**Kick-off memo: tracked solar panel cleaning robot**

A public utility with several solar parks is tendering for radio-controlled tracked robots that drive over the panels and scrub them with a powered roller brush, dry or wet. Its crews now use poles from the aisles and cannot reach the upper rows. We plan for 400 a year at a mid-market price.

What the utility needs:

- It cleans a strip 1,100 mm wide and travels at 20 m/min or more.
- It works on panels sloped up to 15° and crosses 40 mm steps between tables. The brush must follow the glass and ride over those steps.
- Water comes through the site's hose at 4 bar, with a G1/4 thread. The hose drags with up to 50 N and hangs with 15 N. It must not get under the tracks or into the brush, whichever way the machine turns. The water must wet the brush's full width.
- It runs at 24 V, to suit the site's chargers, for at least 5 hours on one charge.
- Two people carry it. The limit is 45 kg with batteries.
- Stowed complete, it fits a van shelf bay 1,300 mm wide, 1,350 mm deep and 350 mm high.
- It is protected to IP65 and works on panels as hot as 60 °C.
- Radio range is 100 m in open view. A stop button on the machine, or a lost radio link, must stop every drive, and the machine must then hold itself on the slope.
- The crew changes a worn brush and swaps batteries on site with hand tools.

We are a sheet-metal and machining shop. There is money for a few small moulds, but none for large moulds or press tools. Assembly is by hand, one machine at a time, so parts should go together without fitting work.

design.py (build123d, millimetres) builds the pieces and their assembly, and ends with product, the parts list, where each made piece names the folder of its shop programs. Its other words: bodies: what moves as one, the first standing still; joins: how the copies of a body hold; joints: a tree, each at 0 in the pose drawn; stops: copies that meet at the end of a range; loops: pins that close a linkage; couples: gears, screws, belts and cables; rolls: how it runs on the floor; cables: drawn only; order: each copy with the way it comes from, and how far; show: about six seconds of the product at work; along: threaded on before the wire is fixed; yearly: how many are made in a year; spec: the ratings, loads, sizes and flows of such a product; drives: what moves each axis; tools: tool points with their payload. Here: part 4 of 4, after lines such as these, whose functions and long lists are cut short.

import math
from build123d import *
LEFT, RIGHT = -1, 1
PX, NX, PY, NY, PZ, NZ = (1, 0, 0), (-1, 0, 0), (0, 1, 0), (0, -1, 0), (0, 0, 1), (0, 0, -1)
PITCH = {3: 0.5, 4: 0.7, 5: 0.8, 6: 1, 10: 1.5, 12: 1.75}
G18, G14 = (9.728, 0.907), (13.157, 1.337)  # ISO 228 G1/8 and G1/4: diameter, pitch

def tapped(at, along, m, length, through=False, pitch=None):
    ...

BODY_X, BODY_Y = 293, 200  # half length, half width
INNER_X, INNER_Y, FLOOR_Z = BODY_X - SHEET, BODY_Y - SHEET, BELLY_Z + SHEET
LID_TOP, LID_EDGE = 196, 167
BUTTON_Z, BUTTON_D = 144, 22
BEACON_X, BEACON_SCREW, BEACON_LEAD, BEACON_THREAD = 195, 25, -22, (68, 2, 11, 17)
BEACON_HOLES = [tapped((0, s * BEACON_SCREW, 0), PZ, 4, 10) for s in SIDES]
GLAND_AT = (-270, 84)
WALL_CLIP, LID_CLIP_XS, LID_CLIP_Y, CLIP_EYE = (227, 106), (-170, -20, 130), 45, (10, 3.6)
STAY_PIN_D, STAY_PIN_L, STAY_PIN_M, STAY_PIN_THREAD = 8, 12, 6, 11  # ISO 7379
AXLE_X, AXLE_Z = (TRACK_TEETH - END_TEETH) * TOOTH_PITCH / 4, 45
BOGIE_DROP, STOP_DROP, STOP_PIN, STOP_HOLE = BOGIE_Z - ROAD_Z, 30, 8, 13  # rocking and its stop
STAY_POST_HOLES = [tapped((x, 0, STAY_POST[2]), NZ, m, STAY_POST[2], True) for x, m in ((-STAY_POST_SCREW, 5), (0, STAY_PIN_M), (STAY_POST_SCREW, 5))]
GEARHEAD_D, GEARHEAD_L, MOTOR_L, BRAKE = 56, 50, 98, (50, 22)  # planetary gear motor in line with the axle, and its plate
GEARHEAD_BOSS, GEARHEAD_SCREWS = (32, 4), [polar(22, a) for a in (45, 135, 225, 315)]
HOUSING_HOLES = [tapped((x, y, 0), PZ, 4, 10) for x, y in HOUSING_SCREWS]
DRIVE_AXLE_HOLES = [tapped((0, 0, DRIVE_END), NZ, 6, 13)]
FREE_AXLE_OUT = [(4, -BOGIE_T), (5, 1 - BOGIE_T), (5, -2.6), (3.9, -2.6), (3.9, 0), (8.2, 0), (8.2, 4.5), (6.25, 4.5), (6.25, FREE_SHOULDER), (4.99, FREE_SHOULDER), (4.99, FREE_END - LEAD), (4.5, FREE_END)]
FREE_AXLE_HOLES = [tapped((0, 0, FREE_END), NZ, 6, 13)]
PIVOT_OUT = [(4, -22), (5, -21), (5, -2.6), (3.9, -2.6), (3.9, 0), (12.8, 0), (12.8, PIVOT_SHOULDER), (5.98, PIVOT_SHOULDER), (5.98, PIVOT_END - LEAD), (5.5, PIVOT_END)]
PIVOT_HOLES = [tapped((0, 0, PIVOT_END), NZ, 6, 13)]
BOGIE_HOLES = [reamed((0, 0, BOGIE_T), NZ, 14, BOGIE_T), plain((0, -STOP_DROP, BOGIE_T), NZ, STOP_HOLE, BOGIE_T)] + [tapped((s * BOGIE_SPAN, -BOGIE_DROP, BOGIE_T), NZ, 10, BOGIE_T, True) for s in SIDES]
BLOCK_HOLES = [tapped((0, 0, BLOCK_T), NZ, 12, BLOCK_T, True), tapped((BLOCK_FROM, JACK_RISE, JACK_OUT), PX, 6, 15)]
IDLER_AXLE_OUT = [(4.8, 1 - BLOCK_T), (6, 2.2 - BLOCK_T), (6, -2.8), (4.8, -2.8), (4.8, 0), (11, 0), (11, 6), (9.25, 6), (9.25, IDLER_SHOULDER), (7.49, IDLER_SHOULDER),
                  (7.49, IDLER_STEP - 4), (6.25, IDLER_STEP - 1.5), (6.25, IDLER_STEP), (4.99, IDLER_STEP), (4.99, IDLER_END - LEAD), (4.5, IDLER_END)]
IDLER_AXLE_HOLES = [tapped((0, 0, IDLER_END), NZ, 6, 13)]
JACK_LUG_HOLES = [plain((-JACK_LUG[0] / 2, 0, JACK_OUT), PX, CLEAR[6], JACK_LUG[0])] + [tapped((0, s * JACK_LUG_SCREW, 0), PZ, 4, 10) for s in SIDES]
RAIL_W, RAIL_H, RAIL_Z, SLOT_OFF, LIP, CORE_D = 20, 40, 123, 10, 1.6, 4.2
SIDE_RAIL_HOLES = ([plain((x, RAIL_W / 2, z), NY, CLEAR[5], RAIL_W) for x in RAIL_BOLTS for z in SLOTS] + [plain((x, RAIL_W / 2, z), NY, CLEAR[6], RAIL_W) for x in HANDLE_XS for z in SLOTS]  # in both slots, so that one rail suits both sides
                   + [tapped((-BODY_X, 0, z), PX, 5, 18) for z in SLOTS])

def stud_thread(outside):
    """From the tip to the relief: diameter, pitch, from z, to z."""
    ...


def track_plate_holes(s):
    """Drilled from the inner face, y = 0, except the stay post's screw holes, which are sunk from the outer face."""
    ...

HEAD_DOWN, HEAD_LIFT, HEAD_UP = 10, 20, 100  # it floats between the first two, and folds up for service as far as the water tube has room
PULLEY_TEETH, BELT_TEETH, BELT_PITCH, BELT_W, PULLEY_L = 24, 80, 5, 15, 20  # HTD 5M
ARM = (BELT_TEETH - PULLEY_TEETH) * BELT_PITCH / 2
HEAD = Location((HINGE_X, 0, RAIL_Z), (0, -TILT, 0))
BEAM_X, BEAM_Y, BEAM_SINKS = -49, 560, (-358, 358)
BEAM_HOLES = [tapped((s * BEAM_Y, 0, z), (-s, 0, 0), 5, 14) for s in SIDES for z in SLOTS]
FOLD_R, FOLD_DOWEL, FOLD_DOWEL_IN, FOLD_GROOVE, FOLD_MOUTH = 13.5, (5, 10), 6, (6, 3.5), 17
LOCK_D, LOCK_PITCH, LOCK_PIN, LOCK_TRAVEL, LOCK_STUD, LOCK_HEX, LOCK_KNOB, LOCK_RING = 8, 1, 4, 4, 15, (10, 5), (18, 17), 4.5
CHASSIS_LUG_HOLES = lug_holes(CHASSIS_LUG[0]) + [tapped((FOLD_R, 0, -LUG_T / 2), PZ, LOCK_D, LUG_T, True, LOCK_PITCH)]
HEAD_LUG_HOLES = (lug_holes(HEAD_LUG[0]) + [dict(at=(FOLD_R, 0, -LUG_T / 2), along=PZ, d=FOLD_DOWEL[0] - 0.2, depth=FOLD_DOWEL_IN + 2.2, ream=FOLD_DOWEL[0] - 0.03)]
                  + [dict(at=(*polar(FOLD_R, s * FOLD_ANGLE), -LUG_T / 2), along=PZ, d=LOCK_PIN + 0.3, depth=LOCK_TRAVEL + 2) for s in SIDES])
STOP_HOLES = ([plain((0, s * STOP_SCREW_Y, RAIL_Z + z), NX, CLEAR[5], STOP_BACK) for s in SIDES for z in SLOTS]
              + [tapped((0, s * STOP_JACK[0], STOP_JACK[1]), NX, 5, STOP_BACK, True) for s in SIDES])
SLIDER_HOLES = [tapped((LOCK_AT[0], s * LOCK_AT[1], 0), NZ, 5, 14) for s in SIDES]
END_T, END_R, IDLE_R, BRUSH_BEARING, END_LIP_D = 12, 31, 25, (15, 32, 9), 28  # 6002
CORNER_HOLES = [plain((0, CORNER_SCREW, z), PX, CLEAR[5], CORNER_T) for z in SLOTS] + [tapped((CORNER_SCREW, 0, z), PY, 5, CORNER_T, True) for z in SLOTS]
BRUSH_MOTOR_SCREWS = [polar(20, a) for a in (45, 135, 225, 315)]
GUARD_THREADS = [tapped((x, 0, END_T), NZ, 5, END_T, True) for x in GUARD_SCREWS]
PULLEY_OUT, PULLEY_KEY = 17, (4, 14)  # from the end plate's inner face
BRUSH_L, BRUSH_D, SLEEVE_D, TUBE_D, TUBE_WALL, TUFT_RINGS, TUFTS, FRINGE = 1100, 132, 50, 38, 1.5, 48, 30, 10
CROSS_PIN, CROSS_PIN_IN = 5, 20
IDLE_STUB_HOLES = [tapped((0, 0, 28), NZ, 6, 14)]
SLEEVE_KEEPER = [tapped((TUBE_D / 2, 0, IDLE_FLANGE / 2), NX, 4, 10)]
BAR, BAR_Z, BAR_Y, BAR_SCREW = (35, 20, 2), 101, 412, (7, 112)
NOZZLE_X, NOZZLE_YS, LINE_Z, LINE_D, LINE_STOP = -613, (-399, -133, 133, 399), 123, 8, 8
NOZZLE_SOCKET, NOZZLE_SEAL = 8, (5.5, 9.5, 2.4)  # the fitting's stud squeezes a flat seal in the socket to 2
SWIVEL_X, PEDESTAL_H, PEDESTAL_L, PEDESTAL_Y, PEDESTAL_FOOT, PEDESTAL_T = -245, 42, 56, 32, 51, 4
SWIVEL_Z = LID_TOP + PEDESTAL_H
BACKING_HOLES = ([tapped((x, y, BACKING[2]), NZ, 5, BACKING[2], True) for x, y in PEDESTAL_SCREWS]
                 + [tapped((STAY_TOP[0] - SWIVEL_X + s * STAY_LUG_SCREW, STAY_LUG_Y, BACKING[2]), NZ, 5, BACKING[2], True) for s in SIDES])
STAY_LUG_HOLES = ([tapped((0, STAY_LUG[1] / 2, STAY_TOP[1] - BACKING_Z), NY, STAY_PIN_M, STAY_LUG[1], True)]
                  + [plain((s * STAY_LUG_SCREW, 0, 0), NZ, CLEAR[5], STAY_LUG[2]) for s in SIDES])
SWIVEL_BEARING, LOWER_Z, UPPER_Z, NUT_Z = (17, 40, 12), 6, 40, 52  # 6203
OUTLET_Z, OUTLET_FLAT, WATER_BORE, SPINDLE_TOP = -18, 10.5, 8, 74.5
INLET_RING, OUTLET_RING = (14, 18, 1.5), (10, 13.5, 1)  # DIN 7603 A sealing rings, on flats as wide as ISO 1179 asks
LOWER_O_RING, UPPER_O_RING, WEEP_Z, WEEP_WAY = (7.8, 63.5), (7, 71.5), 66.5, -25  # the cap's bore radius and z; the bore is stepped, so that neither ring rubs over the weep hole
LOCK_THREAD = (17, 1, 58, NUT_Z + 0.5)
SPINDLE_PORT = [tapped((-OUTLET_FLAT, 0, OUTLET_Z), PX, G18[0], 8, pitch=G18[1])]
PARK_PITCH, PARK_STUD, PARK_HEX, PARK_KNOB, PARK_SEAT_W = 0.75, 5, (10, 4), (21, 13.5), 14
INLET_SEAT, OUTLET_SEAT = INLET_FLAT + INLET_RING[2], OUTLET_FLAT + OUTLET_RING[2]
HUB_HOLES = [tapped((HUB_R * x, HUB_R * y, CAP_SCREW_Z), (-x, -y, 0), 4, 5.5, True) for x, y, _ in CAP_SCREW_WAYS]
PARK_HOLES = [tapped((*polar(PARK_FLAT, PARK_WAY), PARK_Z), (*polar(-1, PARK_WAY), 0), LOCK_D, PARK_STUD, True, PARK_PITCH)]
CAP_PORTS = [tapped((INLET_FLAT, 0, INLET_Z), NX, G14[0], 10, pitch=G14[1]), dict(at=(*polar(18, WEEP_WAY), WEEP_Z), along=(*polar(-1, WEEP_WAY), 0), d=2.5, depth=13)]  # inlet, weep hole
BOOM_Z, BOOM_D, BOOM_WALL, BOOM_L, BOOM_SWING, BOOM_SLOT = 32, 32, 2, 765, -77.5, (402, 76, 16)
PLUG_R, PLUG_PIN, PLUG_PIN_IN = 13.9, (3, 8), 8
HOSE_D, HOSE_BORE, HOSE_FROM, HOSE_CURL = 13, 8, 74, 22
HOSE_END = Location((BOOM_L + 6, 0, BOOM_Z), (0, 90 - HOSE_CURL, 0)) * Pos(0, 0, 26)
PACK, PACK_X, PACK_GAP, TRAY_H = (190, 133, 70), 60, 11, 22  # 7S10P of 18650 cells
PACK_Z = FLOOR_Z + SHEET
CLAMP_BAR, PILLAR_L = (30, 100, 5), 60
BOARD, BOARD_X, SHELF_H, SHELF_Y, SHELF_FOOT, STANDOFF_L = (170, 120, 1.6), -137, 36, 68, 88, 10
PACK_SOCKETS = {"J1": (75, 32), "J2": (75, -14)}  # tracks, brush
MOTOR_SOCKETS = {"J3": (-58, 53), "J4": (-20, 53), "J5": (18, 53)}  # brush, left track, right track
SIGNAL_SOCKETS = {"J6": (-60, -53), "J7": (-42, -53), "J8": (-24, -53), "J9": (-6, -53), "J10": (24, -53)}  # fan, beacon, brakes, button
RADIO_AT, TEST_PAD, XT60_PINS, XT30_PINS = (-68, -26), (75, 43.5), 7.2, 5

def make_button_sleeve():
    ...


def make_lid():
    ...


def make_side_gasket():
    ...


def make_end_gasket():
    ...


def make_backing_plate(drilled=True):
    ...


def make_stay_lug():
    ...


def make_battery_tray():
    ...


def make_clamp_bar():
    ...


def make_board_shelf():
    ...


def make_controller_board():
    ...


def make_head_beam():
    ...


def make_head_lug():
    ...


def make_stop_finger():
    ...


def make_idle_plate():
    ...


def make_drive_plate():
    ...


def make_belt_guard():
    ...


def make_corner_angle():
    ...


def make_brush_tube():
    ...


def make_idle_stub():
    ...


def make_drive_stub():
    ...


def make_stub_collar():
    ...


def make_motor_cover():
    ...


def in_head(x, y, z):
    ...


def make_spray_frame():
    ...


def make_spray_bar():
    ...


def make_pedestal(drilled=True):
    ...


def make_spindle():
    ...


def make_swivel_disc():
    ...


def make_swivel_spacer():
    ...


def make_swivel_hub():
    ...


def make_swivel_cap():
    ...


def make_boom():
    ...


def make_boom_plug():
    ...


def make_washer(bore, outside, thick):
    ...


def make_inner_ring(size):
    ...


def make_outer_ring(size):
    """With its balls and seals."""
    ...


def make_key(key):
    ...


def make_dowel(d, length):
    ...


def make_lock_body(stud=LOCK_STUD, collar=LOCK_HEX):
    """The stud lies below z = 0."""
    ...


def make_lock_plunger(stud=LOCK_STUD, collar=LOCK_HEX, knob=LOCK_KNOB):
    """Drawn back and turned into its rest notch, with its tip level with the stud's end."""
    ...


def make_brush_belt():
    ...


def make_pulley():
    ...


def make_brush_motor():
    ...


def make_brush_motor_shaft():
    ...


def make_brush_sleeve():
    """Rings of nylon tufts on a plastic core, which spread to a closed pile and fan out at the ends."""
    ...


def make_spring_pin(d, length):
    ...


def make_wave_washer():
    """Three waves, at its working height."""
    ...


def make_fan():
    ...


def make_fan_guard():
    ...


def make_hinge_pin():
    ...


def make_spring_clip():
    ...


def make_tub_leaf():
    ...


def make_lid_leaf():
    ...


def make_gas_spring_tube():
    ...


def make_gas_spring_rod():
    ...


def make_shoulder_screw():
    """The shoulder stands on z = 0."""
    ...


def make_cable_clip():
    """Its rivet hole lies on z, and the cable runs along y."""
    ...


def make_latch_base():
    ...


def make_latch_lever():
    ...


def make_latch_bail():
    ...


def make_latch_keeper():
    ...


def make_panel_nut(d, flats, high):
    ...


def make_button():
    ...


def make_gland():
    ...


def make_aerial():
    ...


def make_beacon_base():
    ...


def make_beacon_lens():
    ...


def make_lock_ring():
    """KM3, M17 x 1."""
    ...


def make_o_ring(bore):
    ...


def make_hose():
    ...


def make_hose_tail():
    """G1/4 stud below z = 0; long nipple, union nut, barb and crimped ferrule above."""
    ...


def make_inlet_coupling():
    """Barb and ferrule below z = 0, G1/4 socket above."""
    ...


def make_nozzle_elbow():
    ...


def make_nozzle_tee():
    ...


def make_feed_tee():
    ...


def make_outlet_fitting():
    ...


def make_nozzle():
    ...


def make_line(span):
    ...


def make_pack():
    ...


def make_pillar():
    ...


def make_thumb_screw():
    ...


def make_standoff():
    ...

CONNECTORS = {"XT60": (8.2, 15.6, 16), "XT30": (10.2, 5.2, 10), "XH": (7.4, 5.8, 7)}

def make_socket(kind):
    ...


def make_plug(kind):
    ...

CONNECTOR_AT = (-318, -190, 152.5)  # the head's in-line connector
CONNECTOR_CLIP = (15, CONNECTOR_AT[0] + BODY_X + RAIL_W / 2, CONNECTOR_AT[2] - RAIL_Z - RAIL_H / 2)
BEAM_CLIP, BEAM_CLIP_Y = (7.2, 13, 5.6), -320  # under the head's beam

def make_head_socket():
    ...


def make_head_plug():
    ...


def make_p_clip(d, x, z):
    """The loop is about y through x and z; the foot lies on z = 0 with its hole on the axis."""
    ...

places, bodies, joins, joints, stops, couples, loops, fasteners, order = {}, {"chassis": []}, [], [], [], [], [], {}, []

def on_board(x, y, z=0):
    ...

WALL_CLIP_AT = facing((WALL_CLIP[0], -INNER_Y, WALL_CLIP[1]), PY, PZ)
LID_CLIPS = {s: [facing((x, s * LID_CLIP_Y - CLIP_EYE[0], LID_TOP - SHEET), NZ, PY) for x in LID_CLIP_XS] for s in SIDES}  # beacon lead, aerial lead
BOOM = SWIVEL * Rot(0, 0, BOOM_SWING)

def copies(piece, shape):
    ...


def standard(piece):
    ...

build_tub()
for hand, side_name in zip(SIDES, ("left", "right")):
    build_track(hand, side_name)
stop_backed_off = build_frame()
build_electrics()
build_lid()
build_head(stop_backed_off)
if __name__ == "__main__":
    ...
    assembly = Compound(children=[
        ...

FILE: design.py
        *copies("Cable clip", make_cable_clip()),  # Cable clip
        *copies("Power button", make_button()),  # Power button
        *copies("Button sleeve", make_button_sleeve()),  # Button sleeve
        *copies("Button nut", make_panel_nut(BUTTON_D, 25, 3)),  # Button nut
        *copies("Cable gland", make_gland()),  # Cable gland
        *copies("Gland nut", make_panel_nut(16, 22, 5)),  # Gland nut
        *copies("Aerial", make_aerial()),  # Aerial
        *copies("Aerial nut", make_panel_nut(6.35, 8, 2)),  # Aerial nut
        *copies("Board shelf", make_board_shelf()),  # Board shelf
        *copies("Standoff", make_standoff()),  # Standoff
        *copies("Controller board", make_controller_board()),  # Controller board
        *copies("XT60 socket", make_socket("XT60")),  # XT60 socket
        *copies("XT30 socket", make_socket("XT30")),  # XT30 socket
        *copies("XH socket", make_socket("XH")),  # XH socket
        *copies("Battery tray", make_battery_tray()),  # Battery tray
        *copies("Pillar", make_pillar()),  # Pillar
        *copies("Battery pack", make_pack()),  # Battery pack
        *copies("Clamp bar", make_clamp_bar()),  # Clamp bar
        *copies("Thumb screw", make_thumb_screw()),  # Thumb screw
        *copies("XT60 plug", make_plug("XT60")),  # XT60 plug
        *copies("XT30 plug", make_plug("XT30")),  # XT30 plug
        *copies("XH plug", make_plug("XH")),  # XH plug
        *copies("Head socket", make_head_socket()),  # Head socket
        *copies("P clip", make_p_clip(*CONNECTOR_CLIP)),  # P clip
        *copies("Head plug", make_head_plug()),  # Head plug
        *copies("Backing plate", make_backing_plate()),  # Backing plate
        *copies("Stay lug", make_stay_lug()),  # Stay lug
        *copies("Gas spring tube", make_gas_spring_tube()),  # Gas spring tube
        *copies("Gas spring rod", make_gas_spring_rod()),  # Gas spring rod
        *copies("Shoulder screw", make_shoulder_screw()),  # Shoulder screw
        *copies("Lid", make_lid()),  # Lid
        *copies("Lid leaf", make_lid_leaf()),  # Lid leaf
        *copies("Tub leaf", make_tub_leaf()),  # Tub leaf
        *copies("Latch keeper", make_latch_keeper()),  # Latch keeper
        *copies("Side gasket", make_side_gasket()),  # Side gasket
        *copies("End gasket", make_end_gasket()),  # End gasket
        *copies("Beacon base", make_beacon_base()),  # Beacon base
        *copies("Beacon lens", make_beacon_lens()),  # Beacon lens
        *copies("Pedestal", make_pedestal()),  # Pedestal
        *copies("Spindle", make_spindle()),  # Spindle
        *copies("Outlet seal", make_washer(*OUTLET_RING)),  # Outlet seal
        *copies("Outlet fitting", make_outlet_fitting()),  # Outlet fitting
        *copies("Swivel disc", make_swivel_disc()),  # Swivel disc
        *copies("Swivel hub", make_swivel_hub()),  # Swivel hub
        *copies("Boom", make_boom()),  # Boom
        *copies("Swivel bearing inner", make_inner_ring(SWIVEL_BEARING)),  # Swivel bearing inner
        *copies("Swivel bearing outer", make_outer_ring(SWIVEL_BEARING)),  # Swivel bearing outer
        *copies("Swivel spacer", make_swivel_spacer()),  # Swivel spacer
        *copies("Boom plug", make_boom_plug()),  # Boom plug
        *copies("Plug pin", make_spring_pin(*PLUG_PIN)),  # Plug pin
        *copies("Park lock body", make_lock_body(PARK_STUD, PARK_HEX)),  # Park lock body
        *copies("Park lock plunger", make_lock_plunger(PARK_STUD, PARK_HEX, PARK_KNOB)),  # Park lock plunger
        *copies("Lock ring", make_lock_ring()),  # Lock ring
        *copies("Lower O ring", make_o_ring(LOWER_O_RING[0])),  # Lower O ring
        *copies("O ring", make_o_ring(UPPER_O_RING[0])),  # O ring
        *copies("Swivel cap", make_swivel_cap()),  # Swivel cap
        *copies("Inlet seal", make_washer(*INLET_RING)),  # Inlet seal
        *copies("Hose tail", make_hose_tail()),  # Hose tail
        *copies("Hose", make_hose()),  # Hose
        *copies("Inlet coupling", make_inlet_coupling()),  # Inlet coupling
        *copies("Latch base", make_latch_base()),  # Latch base
        *copies("Latch lever", make_latch_lever()),  # Latch lever
        *copies("Latch bail", make_latch_bail()),  # Latch bail
        *copies("Head beam", make_head_beam()),  # Head beam
        *copies("Beam clip", make_p_clip(*BEAM_CLIP)),  # Beam clip
        *copies("Corner angle", make_corner_angle()),  # Corner angle
        *copies("Brush tube", make_brush_tube()),  # Brush tube
        *copies("Brush sleeve", make_brush_sleeve()),  # Brush sleeve
        *copies("Drive stub", make_drive_stub()),  # Drive stub
        *copies("Idle stub", make_idle_stub()),  # Idle stub
        *copies("Spring pin", make_spring_pin(CROSS_PIN, SLEEVE_D)),  # Spring pin
        *copies("Brush bearing inner", make_inner_ring(BRUSH_BEARING)),  # Brush bearing inner
        *copies("Brush bearing outer", make_outer_ring(BRUSH_BEARING)),  # Brush bearing outer
        *copies("Pulley key", make_key(PULLEY_KEY)),  # Pulley key
        *copies("Wave washer", make_wave_washer()),  # Wave washer
        *copies("Drive plate", make_drive_plate()),  # Drive plate
        *copies("Idle plate", make_idle_plate()),  # Idle plate
        *copies("Stub collar", make_stub_collar()),  # Stub collar
        *copies("Brush motor", make_brush_motor()),  # Brush motor
        *copies("Brush motor shaft", make_brush_motor_shaft()),  # Brush motor shaft
        *copies("Pulley", make_pulley()),  # Pulley
        *copies("Brush belt", make_brush_belt()),  # Brush belt
        *copies("Belt guard", make_belt_guard()),  # Belt guard
        *copies("Motor cover", make_motor_cover()),  # Motor cover
        *copies("Fan", make_fan()),  # Fan
        *copies("Fan guard", make_fan_guard()),  # Fan guard
        *copies("Spray frame", make_spray_frame()),  # Spray frame
        *copies("Spray bar", make_spray_bar()),  # Spray bar
        *copies("Feed tee", make_feed_tee()),  # Feed tee
        *copies("Inner line", make_line(NOZZLE_YS[2])),  # Inner line
        *copies("Nozzle tee", make_nozzle_tee()),  # Nozzle tee
        *copies("Outer line", make_line(NOZZLE_YS[3] - NOZZLE_YS[2])),  # Outer line
        *copies("Nozzle elbow", make_nozzle_elbow()),  # Nozzle elbow
        *copies("Nozzle", make_nozzle()),  # Nozzle
        *copies("Nozzle seal", make_washer(*NOZZLE_SEAL)),  # Nozzle seal
        *copies("Head lug", make_head_lug()),  # Head lug
        *copies("Fold dowel", make_dowel(*FOLD_DOWEL)),  # Fold dowel
        *copies("Stop finger", make_stop_finger()),  # Stop finger
        *copies("Hinge pin", make_hinge_pin()),  # Hinge pin
        *copies("Spring clip", make_spring_clip()),  # Spring clip
        *standard("Button screw M3x16"),  # Button screw M3x16
        *standard("Button screw M3x6"),  # Button screw M3x6
        *standard("Button screw M4x10"),  # Button screw M4x10
        *standard("Button screw M4x12"),  # Button screw M4x12
        *standard("Button screw M4x16"),  # Button screw M4x16
        *standard("Button screw M5x8"),  # Button screw M5x8
        *standard("Button screw M6x12"),  # Button screw M6x12
        *standard("Button screw M6x35"),  # Button screw M6x35
        *standard("Cap screw M4x14"),  # Cap screw M4x14
        *standard("Cap screw M4x25"),  # Cap screw M4x25
        *standard("Cap screw M4x8"),  # Cap screw M4x8
        *standard("Cap screw M5x12"),  # Cap screw M5x12
        *standard("Cap screw M5x14"),  # Cap screw M5x14
        *standard("Cap screw M5x20"),  # Cap screw M5x20
        *standard("Cap screw M5x25"),  # Cap screw M5x25
        *standard("Cap screw M5x30"),  # Cap screw M5x30
        *standard("Cap screw M5x6"),  # Cap screw M5x6
        *standard("Cap screw M6x25"),  # Cap screw M6x25
        *standard("Cap screw M6x45"),  # Cap screw M6x45
        *standard("Countersunk screw M4x16"),  # Countersunk screw M4x16
        *standard("Countersunk screw M5x16"),  # Countersunk screw M5x16
        *standard("Countersunk screw M5x20"),  # Countersunk screw M5x20
        *standard("Countersunk screw M6x16"),  # Countersunk screw M6x16
        *standard("Hex screw M5x20"),  # Hex screw M5x20
        *standard("Hex screw M5x25"),  # Hex screw M5x25
        *standard("Lock nut M10"),  # Lock nut M10
        *standard("Lock nut M4"),  # Lock nut M4
        *standard("Lock nut M5"),  # Lock nut M5
        *standard("Lock nut M6"),  # Lock nut M6
        *standard("Nut M3"),  # Nut M3
        *standard("Rivet 3"),  # Rivet 3
        *standard("Rivet 4"),  # Rivet 4
        *standard("Set screw M4x6"),  # Set screw M4x6
        *standard("Washer M4"),  # Washer M4
        *standard("Washer M5"),  # Washer M5
        *standard("Washer M6"),  # Washer M6
    ])


def threads(holes, *studs):
    """Tapped holes, and studs as (diameter, pitch, from z, to z)."""
    found = [{"male": False, "d": h["tap"], "pitch": h["pitch"], "from": list(h["at"]), "to": list(Vector(h["at"]) + Vector(h["along"]) * h["wall"])} for h in holes if "tap" in h]
    return {"threads": found + [{"male": True, "d": d, "pitch": pitch, "from": [0, 0, z0], "to": [0, 0, z1]} for d, pitch, z0, z1 in studs]}


def nut_thread(d, pitch, z0, z1):
    return threads([tapped((0, 0, z0), PZ, d, z1 - z0, pitch=pitch)])


def made(material, finish, **more):
    return {"material": material, "finish": finish, **more}


def bought(name, material, finish, grams, **more):
    return {"bought": name, "material": material, "finish": finish, "grams": grams, **more}


SHEET_AL, BAR_AL, PROFILE_AL, BRASS = "aluminium 5052-H32", "aluminium 6061-T6", "aluminium 6063-T6", "brass C360"
STAINLESS, WELDABLE = "stainless steel 303", "stainless steel 304"
BLACK, DYED, SILVER, CREAM = "black paint", "black anodised", "aluminium", "#e9e5d0 plastic"
TRACK_MOTOR = "planetary DC gear motor 56 mm, 24 V 100 W, 50:1, 104 rpm, 7 N m, steel gearbox for 12 N m and 24 peak, keyed shaft 12 x 32, spring-applied brake 24 V 6 W"
BRUSH_MOTOR = "planetary DC gear motor 52 mm, 24 V 100 W, 12:1, 250 rpm, 3.1 N m, IP65"
LATCH, HINGE = "spring toggle latch 55 x 29, stainless, 300 N", "butt hinge 40 x 36 x 2, stainless"
STAY, AXLE_RINGS = "gas spring with eyes 8/18, stroke 180, length 445, 60 N, damped end stop", "double-row angular contact ball bearing 3904-2RS, 20 x 37 x 13, stainless"
INDEX_PLUNGER = "index plunger M8 x 1, pin 4, travel 4, with rest position, stainless"
MINI_PLUNGER = "mini index plunger for thin walls M8 x 0.75, pin 4, travel 4, with rest position, stainless"
BEACON, HEAD_CONNECTOR = "warning beacon 73 mm, red LED, 24 V 2 W, IP65", "in-line circular connector, 4 poles, 24 V 15 A, IP67, keyed"

pieces = {
    "Tub shell": made(SHEET_AL, BLACK), "Tub side left": made(SHEET_AL, BLACK), "Tub side right": made(SHEET_AL, BLACK),
    "Side rim": made(PROFILE_AL, BLACK), "End rim": made(PROFILE_AL, BLACK), "Lid": made(SHEET_AL, BLACK),
    "Side gasket": made("foam", "black foam"), "End gasket": made("foam", "black foam"),  # closed-cell EPDM
    "Track plate left": made(BAR_AL, SILVER, **threads(track_plate_holes(LEFT))), "Track plate right": made(BAR_AL, SILVER, **threads(track_plate_holes(RIGHT))),
    "Axle housing": made(BAR_AL, SILVER, **threads(HOUSING_HOLES)), "Drive axle": made(STAINLESS, "stainless steel", **threads(DRIVE_AXLE_HOLES)),
    "Free axle": made(STAINLESS, "stainless steel", **threads(FREE_AXLE_HOLES, stud_thread(FREE_AXLE_OUT))),
    "Idler axle": made(STAINLESS, "stainless steel", **threads(IDLER_AXLE_HOLES, stud_thread(IDLER_AXLE_OUT))),
    "Bogie pivot": made(STAINLESS, "stainless steel", **threads(PIVOT_HOLES, stud_thread(PIVOT_OUT))),
    "Wheel spacer": made(BAR_AL, SILVER), "Motor plate": made(BAR_AL, SILVER), "Button sleeve": made(PROFILE_AL, SILVER),
    "Stay lug": made(BAR_AL, SILVER, **threads(STAY_LUG_HOLES)), "Stay post": made(BAR_AL, SILVER, **threads(STAY_POST_HOLES)),
    "Bogie": made(BAR_AL, DYED, **threads(BOGIE_HOLES)), "Tension block": made(BAR_AL, DYED, **threads(BLOCK_HOLES)), "Tension lug": made(BAR_AL, DYED, **threads(JACK_LUG_HOLES)),
    "Drive wheel": made("PBT-GF30", CREAM), "Idler wheel": made("PBT-GF30", CREAM), "Road wheel": made("PBT-GF30", CREAM),
    "Side rail": made(PROFILE_AL, DYED, **threads(SIDE_RAIL_HOLES)), "Front rail": made(PROFILE_AL, DYED),
    "Head beam": made(PROFILE_AL, SILVER, **threads(BEAM_HOLES)), "Lug foot": made(BAR_AL, SILVER),
    "Chassis lug": made(BAR_AL, SILVER, **threads(CHASSIS_LUG_HOLES)), "Head lug": made(BAR_AL, SILVER, **threads(HEAD_LUG_HOLES)),
    "Stop bracket": made(BAR_AL, SILVER, **threads(STOP_HOLES)), "Stop slider": made(BAR_AL, SILVER, **threads(SLIDER_HOLES)), "Stop finger": made(BAR_AL, SILVER),
    "Drive plate": made(BAR_AL, SILVER, **threads(GUARD_THREADS)), "Idle plate": made(BAR_AL, SILVER), "Corner angle": made(PROFILE_AL, SILVER, **threads(CORNER_HOLES)),
    "Brush tube": made(WELDABLE, "stainless steel"), "Drive stub": made(WELDABLE, "stainless steel"),
    "Idle stub": made(WELDABLE, "stainless steel", **threads(IDLE_STUB_HOLES + SLEEVE_KEEPER)), "Stub collar": made(BAR_AL, SILVER),
    "Belt guard": made(BAR_AL, SILVER), "Motor cover": made(SHEET_AL, "#3a3a3c paint"), "Spray frame": made(SHEET_AL, SILVER), "Spray bar": made(PROFILE_AL, SILVER),
    "Pedestal": made(SHEET_AL, BLACK), "Backing plate": made(BAR_AL, SILVER, **threads(BACKING_HOLES)),
    "Spindle": made(BRASS, "brass", **threads(SPINDLE_PORT, LOCK_THREAD)), "Swivel cap": made(BRASS, "brass", **threads(CAP_PORTS)),
    "Swivel disc": made(BAR_AL, DYED), "Swivel spacer": made(BAR_AL, SILVER), "Swivel hub": made(BAR_AL, SILVER, **threads(HUB_HOLES + PARK_HOLES)),
    "Boom": made(BAR_AL, SILVER), "Boom plug": made("acetal (POM)", "white plastic"),
    "Battery tray": made(SHEET_AL, SILVER), "Clamp bar": made(SHEET_AL, SILVER), "Board shelf": made(SHEET_AL, SILVER), "Controller board": made("FR4", "green plastic"),
}
for piece_name, entry in pieces.items():
    entry["folder"] = piece_name.lower().replace(" ", "_")
pieces |= {piece: {"bought": name, "finish": "stainless steel"} for piece, (name, *_) in fasteners.items()}
pieces |= {f"{kind} bearing {half}": {"bought": f"BEARING {number}", "material": "stainless steel 420", "finish": "stainless steel"}  # sealed both sides
           for kind, number in (("Wheel", 6800), ("Idler", 6902), ("Swivel", 6203), ("Brush", 6002)) for half in ("inner", "outer")}
pieces |= {f"{kind} {half}": bought(f"{kind} {half}, 2 poles, keyed, {amps} A", "PA6", finish, grams)
           for kind, amps, finish, grams in (("XT60", 30, "yellow plastic", 4), ("XT30", 15, "yellow plastic", 1), ("XH", 3, "white plastic", 0.3)) for half in ("socket", "plug")}
pieces |= {
    "Track": bought("timing belt T10, 70 wide, 1010 long, K6 guide, 6 mm diamond rubber cover", "rubber", "black rubber", 760, flexible=True),
    "Track motor": bought(TRACK_MOTOR, "steel", "dark grey paint", 2000, **threads([tapped((x, y, 0), NZ, 5, 10) for x, y in GEARHEAD_SCREWS])),
    "Track motor shaft": bought(TRACK_MOTOR, "steel", "steel", 42),
    "Brush motor": bought(BRUSH_MOTOR, "steel", "steel", 1550, **threads([tapped((x, y, 0), NZ, 5, 10) for x, y in BRUSH_MOTOR_SCREWS])),
    "Brush motor shaft": bought(BRUSH_MOTOR, "steel", "steel", 50),
    "Brush sleeve": bought("roller brush sleeve 132 x 1100, bore 38.8, soft nylon tufts on a PP core 1094 long with two drive slots", "nylon bristles", "#f1e6d6 plastic", 1900),
    "Brush belt": bought("timing belt HTD 5M, 15 wide, endless, 400 long", "rubber", "black rubber", 22, flexible=True),
    "Pulley": bought("hubless timing pulley HTD 5M, 24 teeth, 20 long, bore 12 with keyway", "aluminium 6061", SILVER, 50, **threads([tapped((7.8, 0, PULLEY_L / 2), PX, 4, 8)])),
    "Pulley key": bought("parallel key DIN 6885 A 4 x 4 x 14", "stainless steel", "stainless steel", 1.7),
    "Shaft circlip": bought("shaft circlip DIN 471 20 x 1.2, groove 19 x 1.3", "stainless spring steel", "stainless steel", 1.3),
    "Bore circlip": bought("bore circlip DIN 472 37 x 1.5, groove 39 x 1.6", "stainless spring steel", "stainless steel", 3.7, flexible=True),
    "Axle bearing inner": bought(AXLE_RINGS, "stainless steel 420", "stainless steel", 18), "Axle bearing outer": bought(AXLE_RINGS, "stainless steel 420", "stainless steel", 34),
    "Wave washer": bought("wave spring washer 31.6 x 26.4 x 0.4, free height 3, stainless, 50 N", "stainless spring steel", "stainless steel", 0.7, flexible=True),
    "Shaft seal": bought("rotary shaft seal 20 x 30 x 7, type A, NBR", "rubber", "black rubber", 6),
    "Bogie bush": bought("flanged plain bush 12 x 14 x 15, flange 20, plastic", "filled pa6 with solid lubricant", "dark grey plastic", 1.12),
    "Stop pin": {"bought": f"ISO2338 {STOP_PIN}x28", "finish": "stainless steel"},
    "Fold dowel": {"bought": "ISO2338 {}x{}".format(*FOLD_DOWEL), "finish": "stainless steel"},
    "Lock body": bought(INDEX_PLUNGER, "stainless steel", "stainless steel", 7, **threads([], (LOCK_D, LOCK_PITCH, 0, -LOCK_STUD))),
    "Lock plunger": bought(INDEX_PLUNGER, "stainless steel 420", "black plastic", 6),
    "Park lock body": bought(MINI_PLUNGER, "stainless steel", "stainless steel", 4, **threads([], (LOCK_D, PARK_PITCH, 0, -PARK_STUD))),
    "Park lock plunger": bought(MINI_PLUNGER, "stainless steel 420", "black plastic", 6),
    "Distance ring": bought("distance ring 8 x 12 x 4.5 for index plungers, stainless", "stainless steel", "stainless steel", 2),
    "Large washer": bought("large washer ISO7093 M6, stainless", "stainless steel", "stainless steel", 2.8),
    "Spring pin": bought("spring pin ISO8752 5 x 50, stainless", "stainless spring steel", "stainless steel", 5),
    "Plug pin": bought("spring pin ISO8752 3 x 8, stainless", "stainless spring steel", "stainless steel", 0.3),
    "Slot nut": bought("slot nut for profile 20, slot 6, M5, stainless", "stainless steel", "stainless steel", 1.8, **nut_thread(5, 0.8, -3.1, 1.3)),
    "End cap": bought("end cap for profile 20 x 40", "PA6", "black plastic", 3),
    "Handle": bought("bridge handle, holes 120 apart, M6, black polyamide", "PA6-GF30", "black plastic", 55),
    "Hinge pin": bought("clevis pin ISO2341 B 12 x 30, stainless", "stainless steel", "stainless steel", 35),
    "Spring clip": bought("R-clip 2.5 mm, for a 12 mm pin, stainless", "stainless spring steel", "stainless steel", 3.5, flexible=True),
    "Tub leaf": bought(HINGE, "stainless steel", "stainless steel", 16), "Lid leaf": bought(HINGE, "stainless steel", "stainless steel", 16),
    "Gas spring tube": bought(STAY, "mild steel S235", BLACK, 146), "Gas spring rod": bought(STAY, "steel C35", "chrome", 107),
    "Shoulder screw": bought("shoulder screw 8 x 12, M6, ISO 7379, stainless", "stainless steel", "stainless steel", 12, **threads([], (STAY_PIN_M, PITCH[STAY_PIN_M], 0, -STAY_PIN_THREAD))),
    "Membrane": bought("self-adhesive vent membrane 90 x 24, on a polyester carrier, IP67", "PET", "black plastic", 0.5),
    "Cable clip": bought("self-adhesive cable clip 3.6 mm, with fixing hole", "PA6", "black plastic", 0.4),
    "Latch base": bought(LATCH, "stainless steel", "stainless steel", 4), "Latch lever": bought(LATCH, "stainless steel", "stainless steel", 5),
    "Latch bail": bought(LATCH, "stainless spring steel", "stainless steel", 5),
    "Latch keeper": bought("catch plate for toggle latch, 22 wide, stainless", "stainless steel", "stainless steel", 2.5),
    "Power button": bought("latching push button 22 mm, stainless, 24 V 3 A, IP67", "stainless steel", "stainless steel", 28, **threads([], (BUTTON_D, 1, 0, -20))),
    "Button nut": bought("panel nut M22 x 1", "stainless steel", "stainless steel", 4, **nut_thread(BUTTON_D, 1, 0, 3)),
    "Cable gland": {"bought": "GLAND M16", "finish": "black plastic"},
    "Gland nut": bought("gland lock nut M16 x 1.5", "PA6", "black plastic", 1.5, **nut_thread(16, 1.5, 0, 5)),
    "Aerial": bought("low-profile aerial 433 MHz, 28 x 12, 1/4-36 bulkhead, IP67", "ABS", "black plastic", 12, **threads([], (6.35, 0.706, 0, -9))),
    "Aerial nut": bought("panel nut 1/4-36", "brass", "brass", 0.4, **nut_thread(6.35, 0.706, 0, 2)),
    "Beacon base": bought(BEACON, "ABS", "white plastic", 45, **threads(BEACON_HOLES, BEACON_THREAD)),
    "Beacon lens": bought(BEACON, "PC", "#d8141c plastic", 25, **nut_thread(*BEACON_THREAD)),
    "Lock ring": bought("bearing lock nut KM3, M17 x 1", "stainless steel", "stainless steel", 13, **nut_thread(17, 1, 0, 5)),
    "O ring": {"bought": "ORING 11x1.5", "material": "rubber EPDM"}, "Lower O ring": {"bought": "ORING 13x1.5", "material": "rubber EPDM"},
    "Inlet seal": bought("sealing ring DIN 7603 A 14 x 18 x 1.5", "copper", "copper", 1.3), "Outlet seal": bought("sealing ring DIN 7603 A 10 x 13.5 x 1", "copper", "copper", 0.6),
    "Nozzle seal": bought("flat seal 5.5 x 9.5 x 2.4 for a G1/8 socket, EPDM", "rubber EPDM", "black rubber", 0.1),
    "Hose": bought("EPDM water hose 8 x 13, 10 bar", "rubber EPDM", "#f5b01e rubber", 85, tube=HOSE_D),
    "Hose tail": bought("crimp hose tail with union nut and long G1/4 nipple, 8 mm", "brass", "chrome", 95, **threads([], (*G14, 0, -9))),
    "Inlet coupling": bought("crimp hose coupling, G1/4 socket, 8 mm", "brass", "brass", 38, **nut_thread(*G14, 12, 24)),
    "Outlet fitting": bought("push-in fitting G1/8, 8 mm tube", "brass", "brass", 14, **threads([], (*G18, 0, -6))),
    "Feed tee": bought("push-in union tee, 8 mm tube", "PBT", "black plastic", 10),
    "Nozzle tee": bought("swivel push-in branch tee G1/8, 8 mm tube", "PBT", "black plastic", 17, **threads([], (*G18, 0, -8))),
    "Nozzle elbow": bought("swivel push-in elbow G1/8, 8 mm tube", "PBT", "black plastic", 14, **threads([], (*G18, 0, -8))),
    "Nozzle": bought("wide flat fan nozzle G1/8 socket, 150 degrees, 1.2 mm", "brass", "brass", 10, **nut_thread(*G18, -NOZZLE_SOCKET, 0)),  # the fans overlap by a quarter at the lowest setting
    "Inner line": bought("PU tube 8 x 5.5, 117 long", "TPU", "black plastic", 4), "Outer line": bought("PU tube 8 x 5.5, 250 long", "TPU", "black plastic", 8),
    "Battery pack": bought("lithium battery pack 24 V 26 Ah, with carrying strap, protection board and thermistor, 40 A", "ABS", "#2456a6 plastic", 3600),
    "Pillar": bought("hexagon standoff M6 x 60, stainless", "stainless steel", "stainless steel", 33, **threads([tapped((0, 0, 0), PZ, 6, 16), tapped((0, 0, PILLAR_L), NZ, 6, 16)])),
    "Thumb screw": bought("star knob 32, stud M6 x 25", "PA6", "black plastic", 16, **threads([], (6, 1, 0, -25))),
    "Standoff": {"bought": f"STANDOFF M3x{STANDOFF_L}"},
    "Head socket": bought(HEAD_CONNECTOR + ", socket", "PA6", "black plastic", 14), "Head plug": bought(HEAD_CONNECTOR + ", plug", "PA6", "black plastic", 16),
    "P clip": bought("nylon P-clip 15 mm", "PA6", "black plastic", 1.5), "Beam clip": bought("nylon P-clip 7 mm", "PA6", "black plastic", 1),
    "Fan": bought("fan 40 x 10, 24 V 1.2 W, potted, IP65", "PBT", "black plastic", 16), "Fan guard": bought("wire fan guard 40 mm", "steel", "chrome", 5),
}

def cable(d, finish, *stations):
    """Stations are (body, point), or (body, point, direction) where it must leave straight."""
    points = [Vector(s[1]) for s in stations]
    ways = [Vector(s[2]) if len(s) > 2 else points[min(k + 1, len(points) - 1)] - points[max(k - 1, 0)] for k, s in enumerate(stations)]
    return {"d": d, "finish": finish, "through": [[s[0], list(p), list(w.normalized())] for s, p, w in zip(stations, points, ways)]}


def lead(d, socket, *stations, finish="black rubber"):
    """From the plug in a socket of the board; a bare point lies on the chassis."""
    kind, xy = next((kind, group[socket]) for kind, group in (("XT60", PACK_SOCKETS), ("XT30", MOTOR_SOCKETS), ("XH", SIGNAL_SOCKETS)) if socket in group)
    return cable(d, finish, ("chassis", on_board(*xy, 1.5 * CONNECTORS[kind][2]), PZ), *[s if isinstance(s[0], str) else ("chassis", s) for s in stations])


def clip_eye(clip):
    return tuple((clip * Pos(CLIP_EYE[0], 0, CLIP_EYE[1])).position)


MOTOR_TOP, BRAKE_TOP = AXLE_Z + GEARHEAD_D / 2 - 0.5, AXLE_Z + BRAKE[0] / 2
HEAD_X, HEAD_Z = Plane(HEAD).x_dir, Plane(HEAD).z_dir

# Rails. The two packs, 25.9 V nominal, are never in parallel: each has a rail of its own, and they share their minus.
#   VTRACK: the right pack (J1, 2 x 2.5 mm2) through a 25 A fuse and relay K1 (30 A, drops out unpowered); 11.5 A rated, 22.5 A peak, 2.5 A at work.
#   VBRUSH: the left pack (J2, 2 x 2.5 mm2) through a 15 A fuse and relay K2 (the same); 5.6 A rated, 11.1 A peak, 3.5 A at work.
#   VKEY: the right pack through a 1 A fuse and the power button (J10); feeds both coils, the beacon and both step-down modules, and precharges both motor rails through a diode and 1k each.
#   The button and a lost radio link each drop K1 and K2, which cuts every drive and lets the brakes close.
#   12 V, 0.1 A: gate drivers. 3V3, 0.2 A: processor, current monitors and 433 MHz radio (coaxial lead to the aerial, with a loop at the lid's hinges).
# Loads. Track motors 5.5 A: synchronous bridges on J4, J5 (2 x 1.5 mm2), which drive and brake both ways; a shunt in each motor's lead limits it to 11 A either way.
#   Downhill they hold their speed and feed up to 2 A back into the pack; over 29.7 V the processor stops them on their brakes.
#   The brakes 0.25 A: a low-side output each on J8, J9, with a 1 A fuse.
#   Brush motor 5.5 A, limited likewise: the same bridge on J3; its fan 0.05 A: J6, with a 1 A fuse; both through the gland and the in-line connector (4-core).
#   Beacon 0.1 A: J7, with a loop at the lid's hinges. There are no encoders.
cables = [
    lead(6, "J1", (-55, 44, 122), (-32, 63, 122), ("chassis", (-22, 70, PACK_Z + PACK[2]), NZ), finish="red rubber"),
    lead(6, "J2", (-56, -30, 124), (-32, -61, 122), ("chassis", (-22, -70, PACK_Z + PACK[2]), NZ), finish="red rubber"),
    *[lead(5, socket, *start, (-35, s * 155, 98), (140, s * 155, 98), (182, s * 115, 104), ("chassis", (AXLE_X, s * 55, MOTOR_TOP), NZ))  # beside the packs, which lift out freely
      for s, socket, start in ((LEFT, "J4", [(-140, 20, 125), (-95, -100, 128)]), (RIGHT, "J5", [(-95, 95, 108)]))],
    *[lead(3, socket, *start, (-35, s * 149, 108), (140, s * 149, 108), (205, s * 90, 116), ("chassis", (AXLE_X, s * 25, BRAKE_TOP), NZ))
      for s, socket, start in ((LEFT, "J8", [(-125, -110, 108)]), (RIGHT, "J9", [(-120, -20, 112), (-88, 80, 122)]))],
    lead(3, "J10", (-95, -110, 115), (0, -165, 118), (170, -178, 120), ("chassis", clip_eye(WALL_CLIP_AT), PX), (262, -150, 124), (232, -40, 140), ("chassis", (BODY_X - 32, 0, BUTTON_Z), PX)),
    lead(3, "J7", (-190, -80, 120), (-225, -145, 125), (-262, -120, 145), ("lid", (-245, -70, 165)), *[("lid", clip_eye(at), PX) for at in LID_CLIPS[LEFT]],
         ("lid", (162, -18, 172)), ("lid", (BEACON_X + BEACON_LEAD, 0, LID_TOP - 5), PZ)),
    lead(3, "J6", (-215, -70, 105), ("chassis", (GLAND_AT[0], -150, GLAND_AT[1] + 6), NY), ("chassis", (GLAND_AT[0], 6 - INNER_Y, GLAND_AT[1] + 3), NY)),
    cable(2, "black rubber", ("chassis", on_board(*RADIO_AT, 4), PZ), ("chassis", (-205, 60, 115)), ("chassis", (-225, 135, 125)), ("chassis", (-262, 115, 145)), ("lid", (-245, 70, 165)),
          *[("lid", clip_eye(at), PX) for at in LID_CLIPS[RIGHT]], ("lid", (178, 15, 170)), ("lid", (BEACON_X, 0, LID_TOP - 9), PZ)),
    lead(7, "J3", (-225, 20, 125), (-262, -80, 95), ("chassis", (GLAND_AT[0], -160, GLAND_AT[1]), NY), ("chassis", (GLAND_AT[0], -228, GLAND_AT[1]), NY),
         ("chassis", (-272, -262, 118), PZ), (-290, -262, 152), ("chassis", (CONNECTOR_AT[0], CONNECTOR_AT[1] - 36, CONNECTOR_AT[2]), PY)),
    cable(7, "black rubber", ("chassis", (CONNECTOR_AT[0], CONNECTOR_AT[1] + 36, CONNECTOR_AT[2]), PY), ("chassis", (-352, -120, 146), NX), ("head", in_head(-12, -150, -12)),
          ("head", in_head(-24, -215, -34), NY), ("head", in_head(BEAM_X + BEAM_CLIP[1], BEAM_CLIP_Y, -RAIL_H / 2 - BEAM_CLIP[2]), NY), ("head", in_head(-12, -430, -62)), ("head", in_head(-30, -500, -52)), ("head", in_head(-18, -510, -19), (HEAD_X + HEAD_Z).normalized())),
    cable(3, "black rubber", ("head", in_head(-34, -345, -29), NY), ("head", in_head(-30, -372, -20)), ("head", in_head(-20, -383, -8), HEAD_X)),
    # Water: 8 mm tube from the swivel to the spray line; it leans to the right, and passes under the boom
    cable(LINE_D, "black rubber", ("lid", (SWIVEL_X - OUTLET_SEAT - 24, 0, SWIVEL_Z + OUTLET_Z), NX), ("lid", (-355, 18, 231)), ("head", (-465, 38, 247), NX),
          ("head", (-572, 24, 213)), ("head", (NOZZLE_X, 0, LINE_Z + 22), NZ)),
]

product = {
    "name": "Tracked solar panel cleaning robot", "yearly": 400,
    "pieces": pieces, "bodies": bodies, "joins": joins, "joints": joints, "stops": stops, "couples": couples, "loops": loops, "cables": cables, "order": order,
    "drives": [{"joint": f"{side} drive", "by": [f"Track motor-{k}", f"Track motor shaft-{k}"], "rated": 7, "peak": 14, "speed": 624, "brake": True} for k, side in ((1, "left"), (2, "right"))]
              + [{"joint": "brush drive", "by": ["Brush motor-1", "Brush motor shaft-1"], "rated": 3.1, "peak": 6.2, "speed": 1500}],
    "tools": [{"on": "Brush tube-1", "at": [in_head(-ARM, 0, 0)[0], 0, 0], "payload_kg": 0}],
    "rolls": {"along": list(NX), "wheels": [["left drive", "Drive wheel-1"], ["right drive", "Drive wheel-2"]]},  # it runs on the tracks that these drive
    "show": [{"light": True, "move": {"brush drive": -720}, "seconds": 1},
             {"move": {"roll": 400, "brush drive": -2880, "boom": 60}, "seconds": 2.5, "steady": True},
             {"move": {"roll": 0, "brush drive": -4320, "boom": 155}, "seconds": 2},
             {"move": {"head": HEAD_LIFT, "boom": 0}, "seconds": 1}],
    "spec": {"size": [None, None, 350], "grams": 29000 + 2 * 3600,
             "mates": [["Inlet coupling-1", "G1/4"]],
             "loads": [{"on": f"Handle-{k}", "newtons": 180, "way": list(PZ)} for k in (1, 2)]  # carried by both handles
                      + [{"on": "Boom-1", "newtons": 15, "way": list(NZ), "at": list((BOOM * Pos(BOOM_L, 0, BOOM_Z)).position)},
                         {"on": "Boom-1", "newtons": 50, "way": list(Plane(BOOM).x_dir)}, {"in": "Swivel cap-1", "bar": 4}],  # the hose's weight and drag, the water
             "volts": 24, "watts": 150, "ip": 65, "run_hours": 5,
             "flows": [{"of": "water", "bar": 4, "in": list((BOOM * HOSE_END * Pos(0, 0, 8)).position), "out": [SWIVEL_X - OUTLET_SEAT - 12, 0, SWIVEL_Z + OUTLET_Z], "bore": 5},
                       {"of": "water", "bar": 4, "in": [NOZZLE_X, 0, LINE_Z + 15], "out": [NOZZLE_X, NOZZLE_YS[0], BAR_Z - NOZZLE_SOCKET - 1], "bore": 4}]},
}
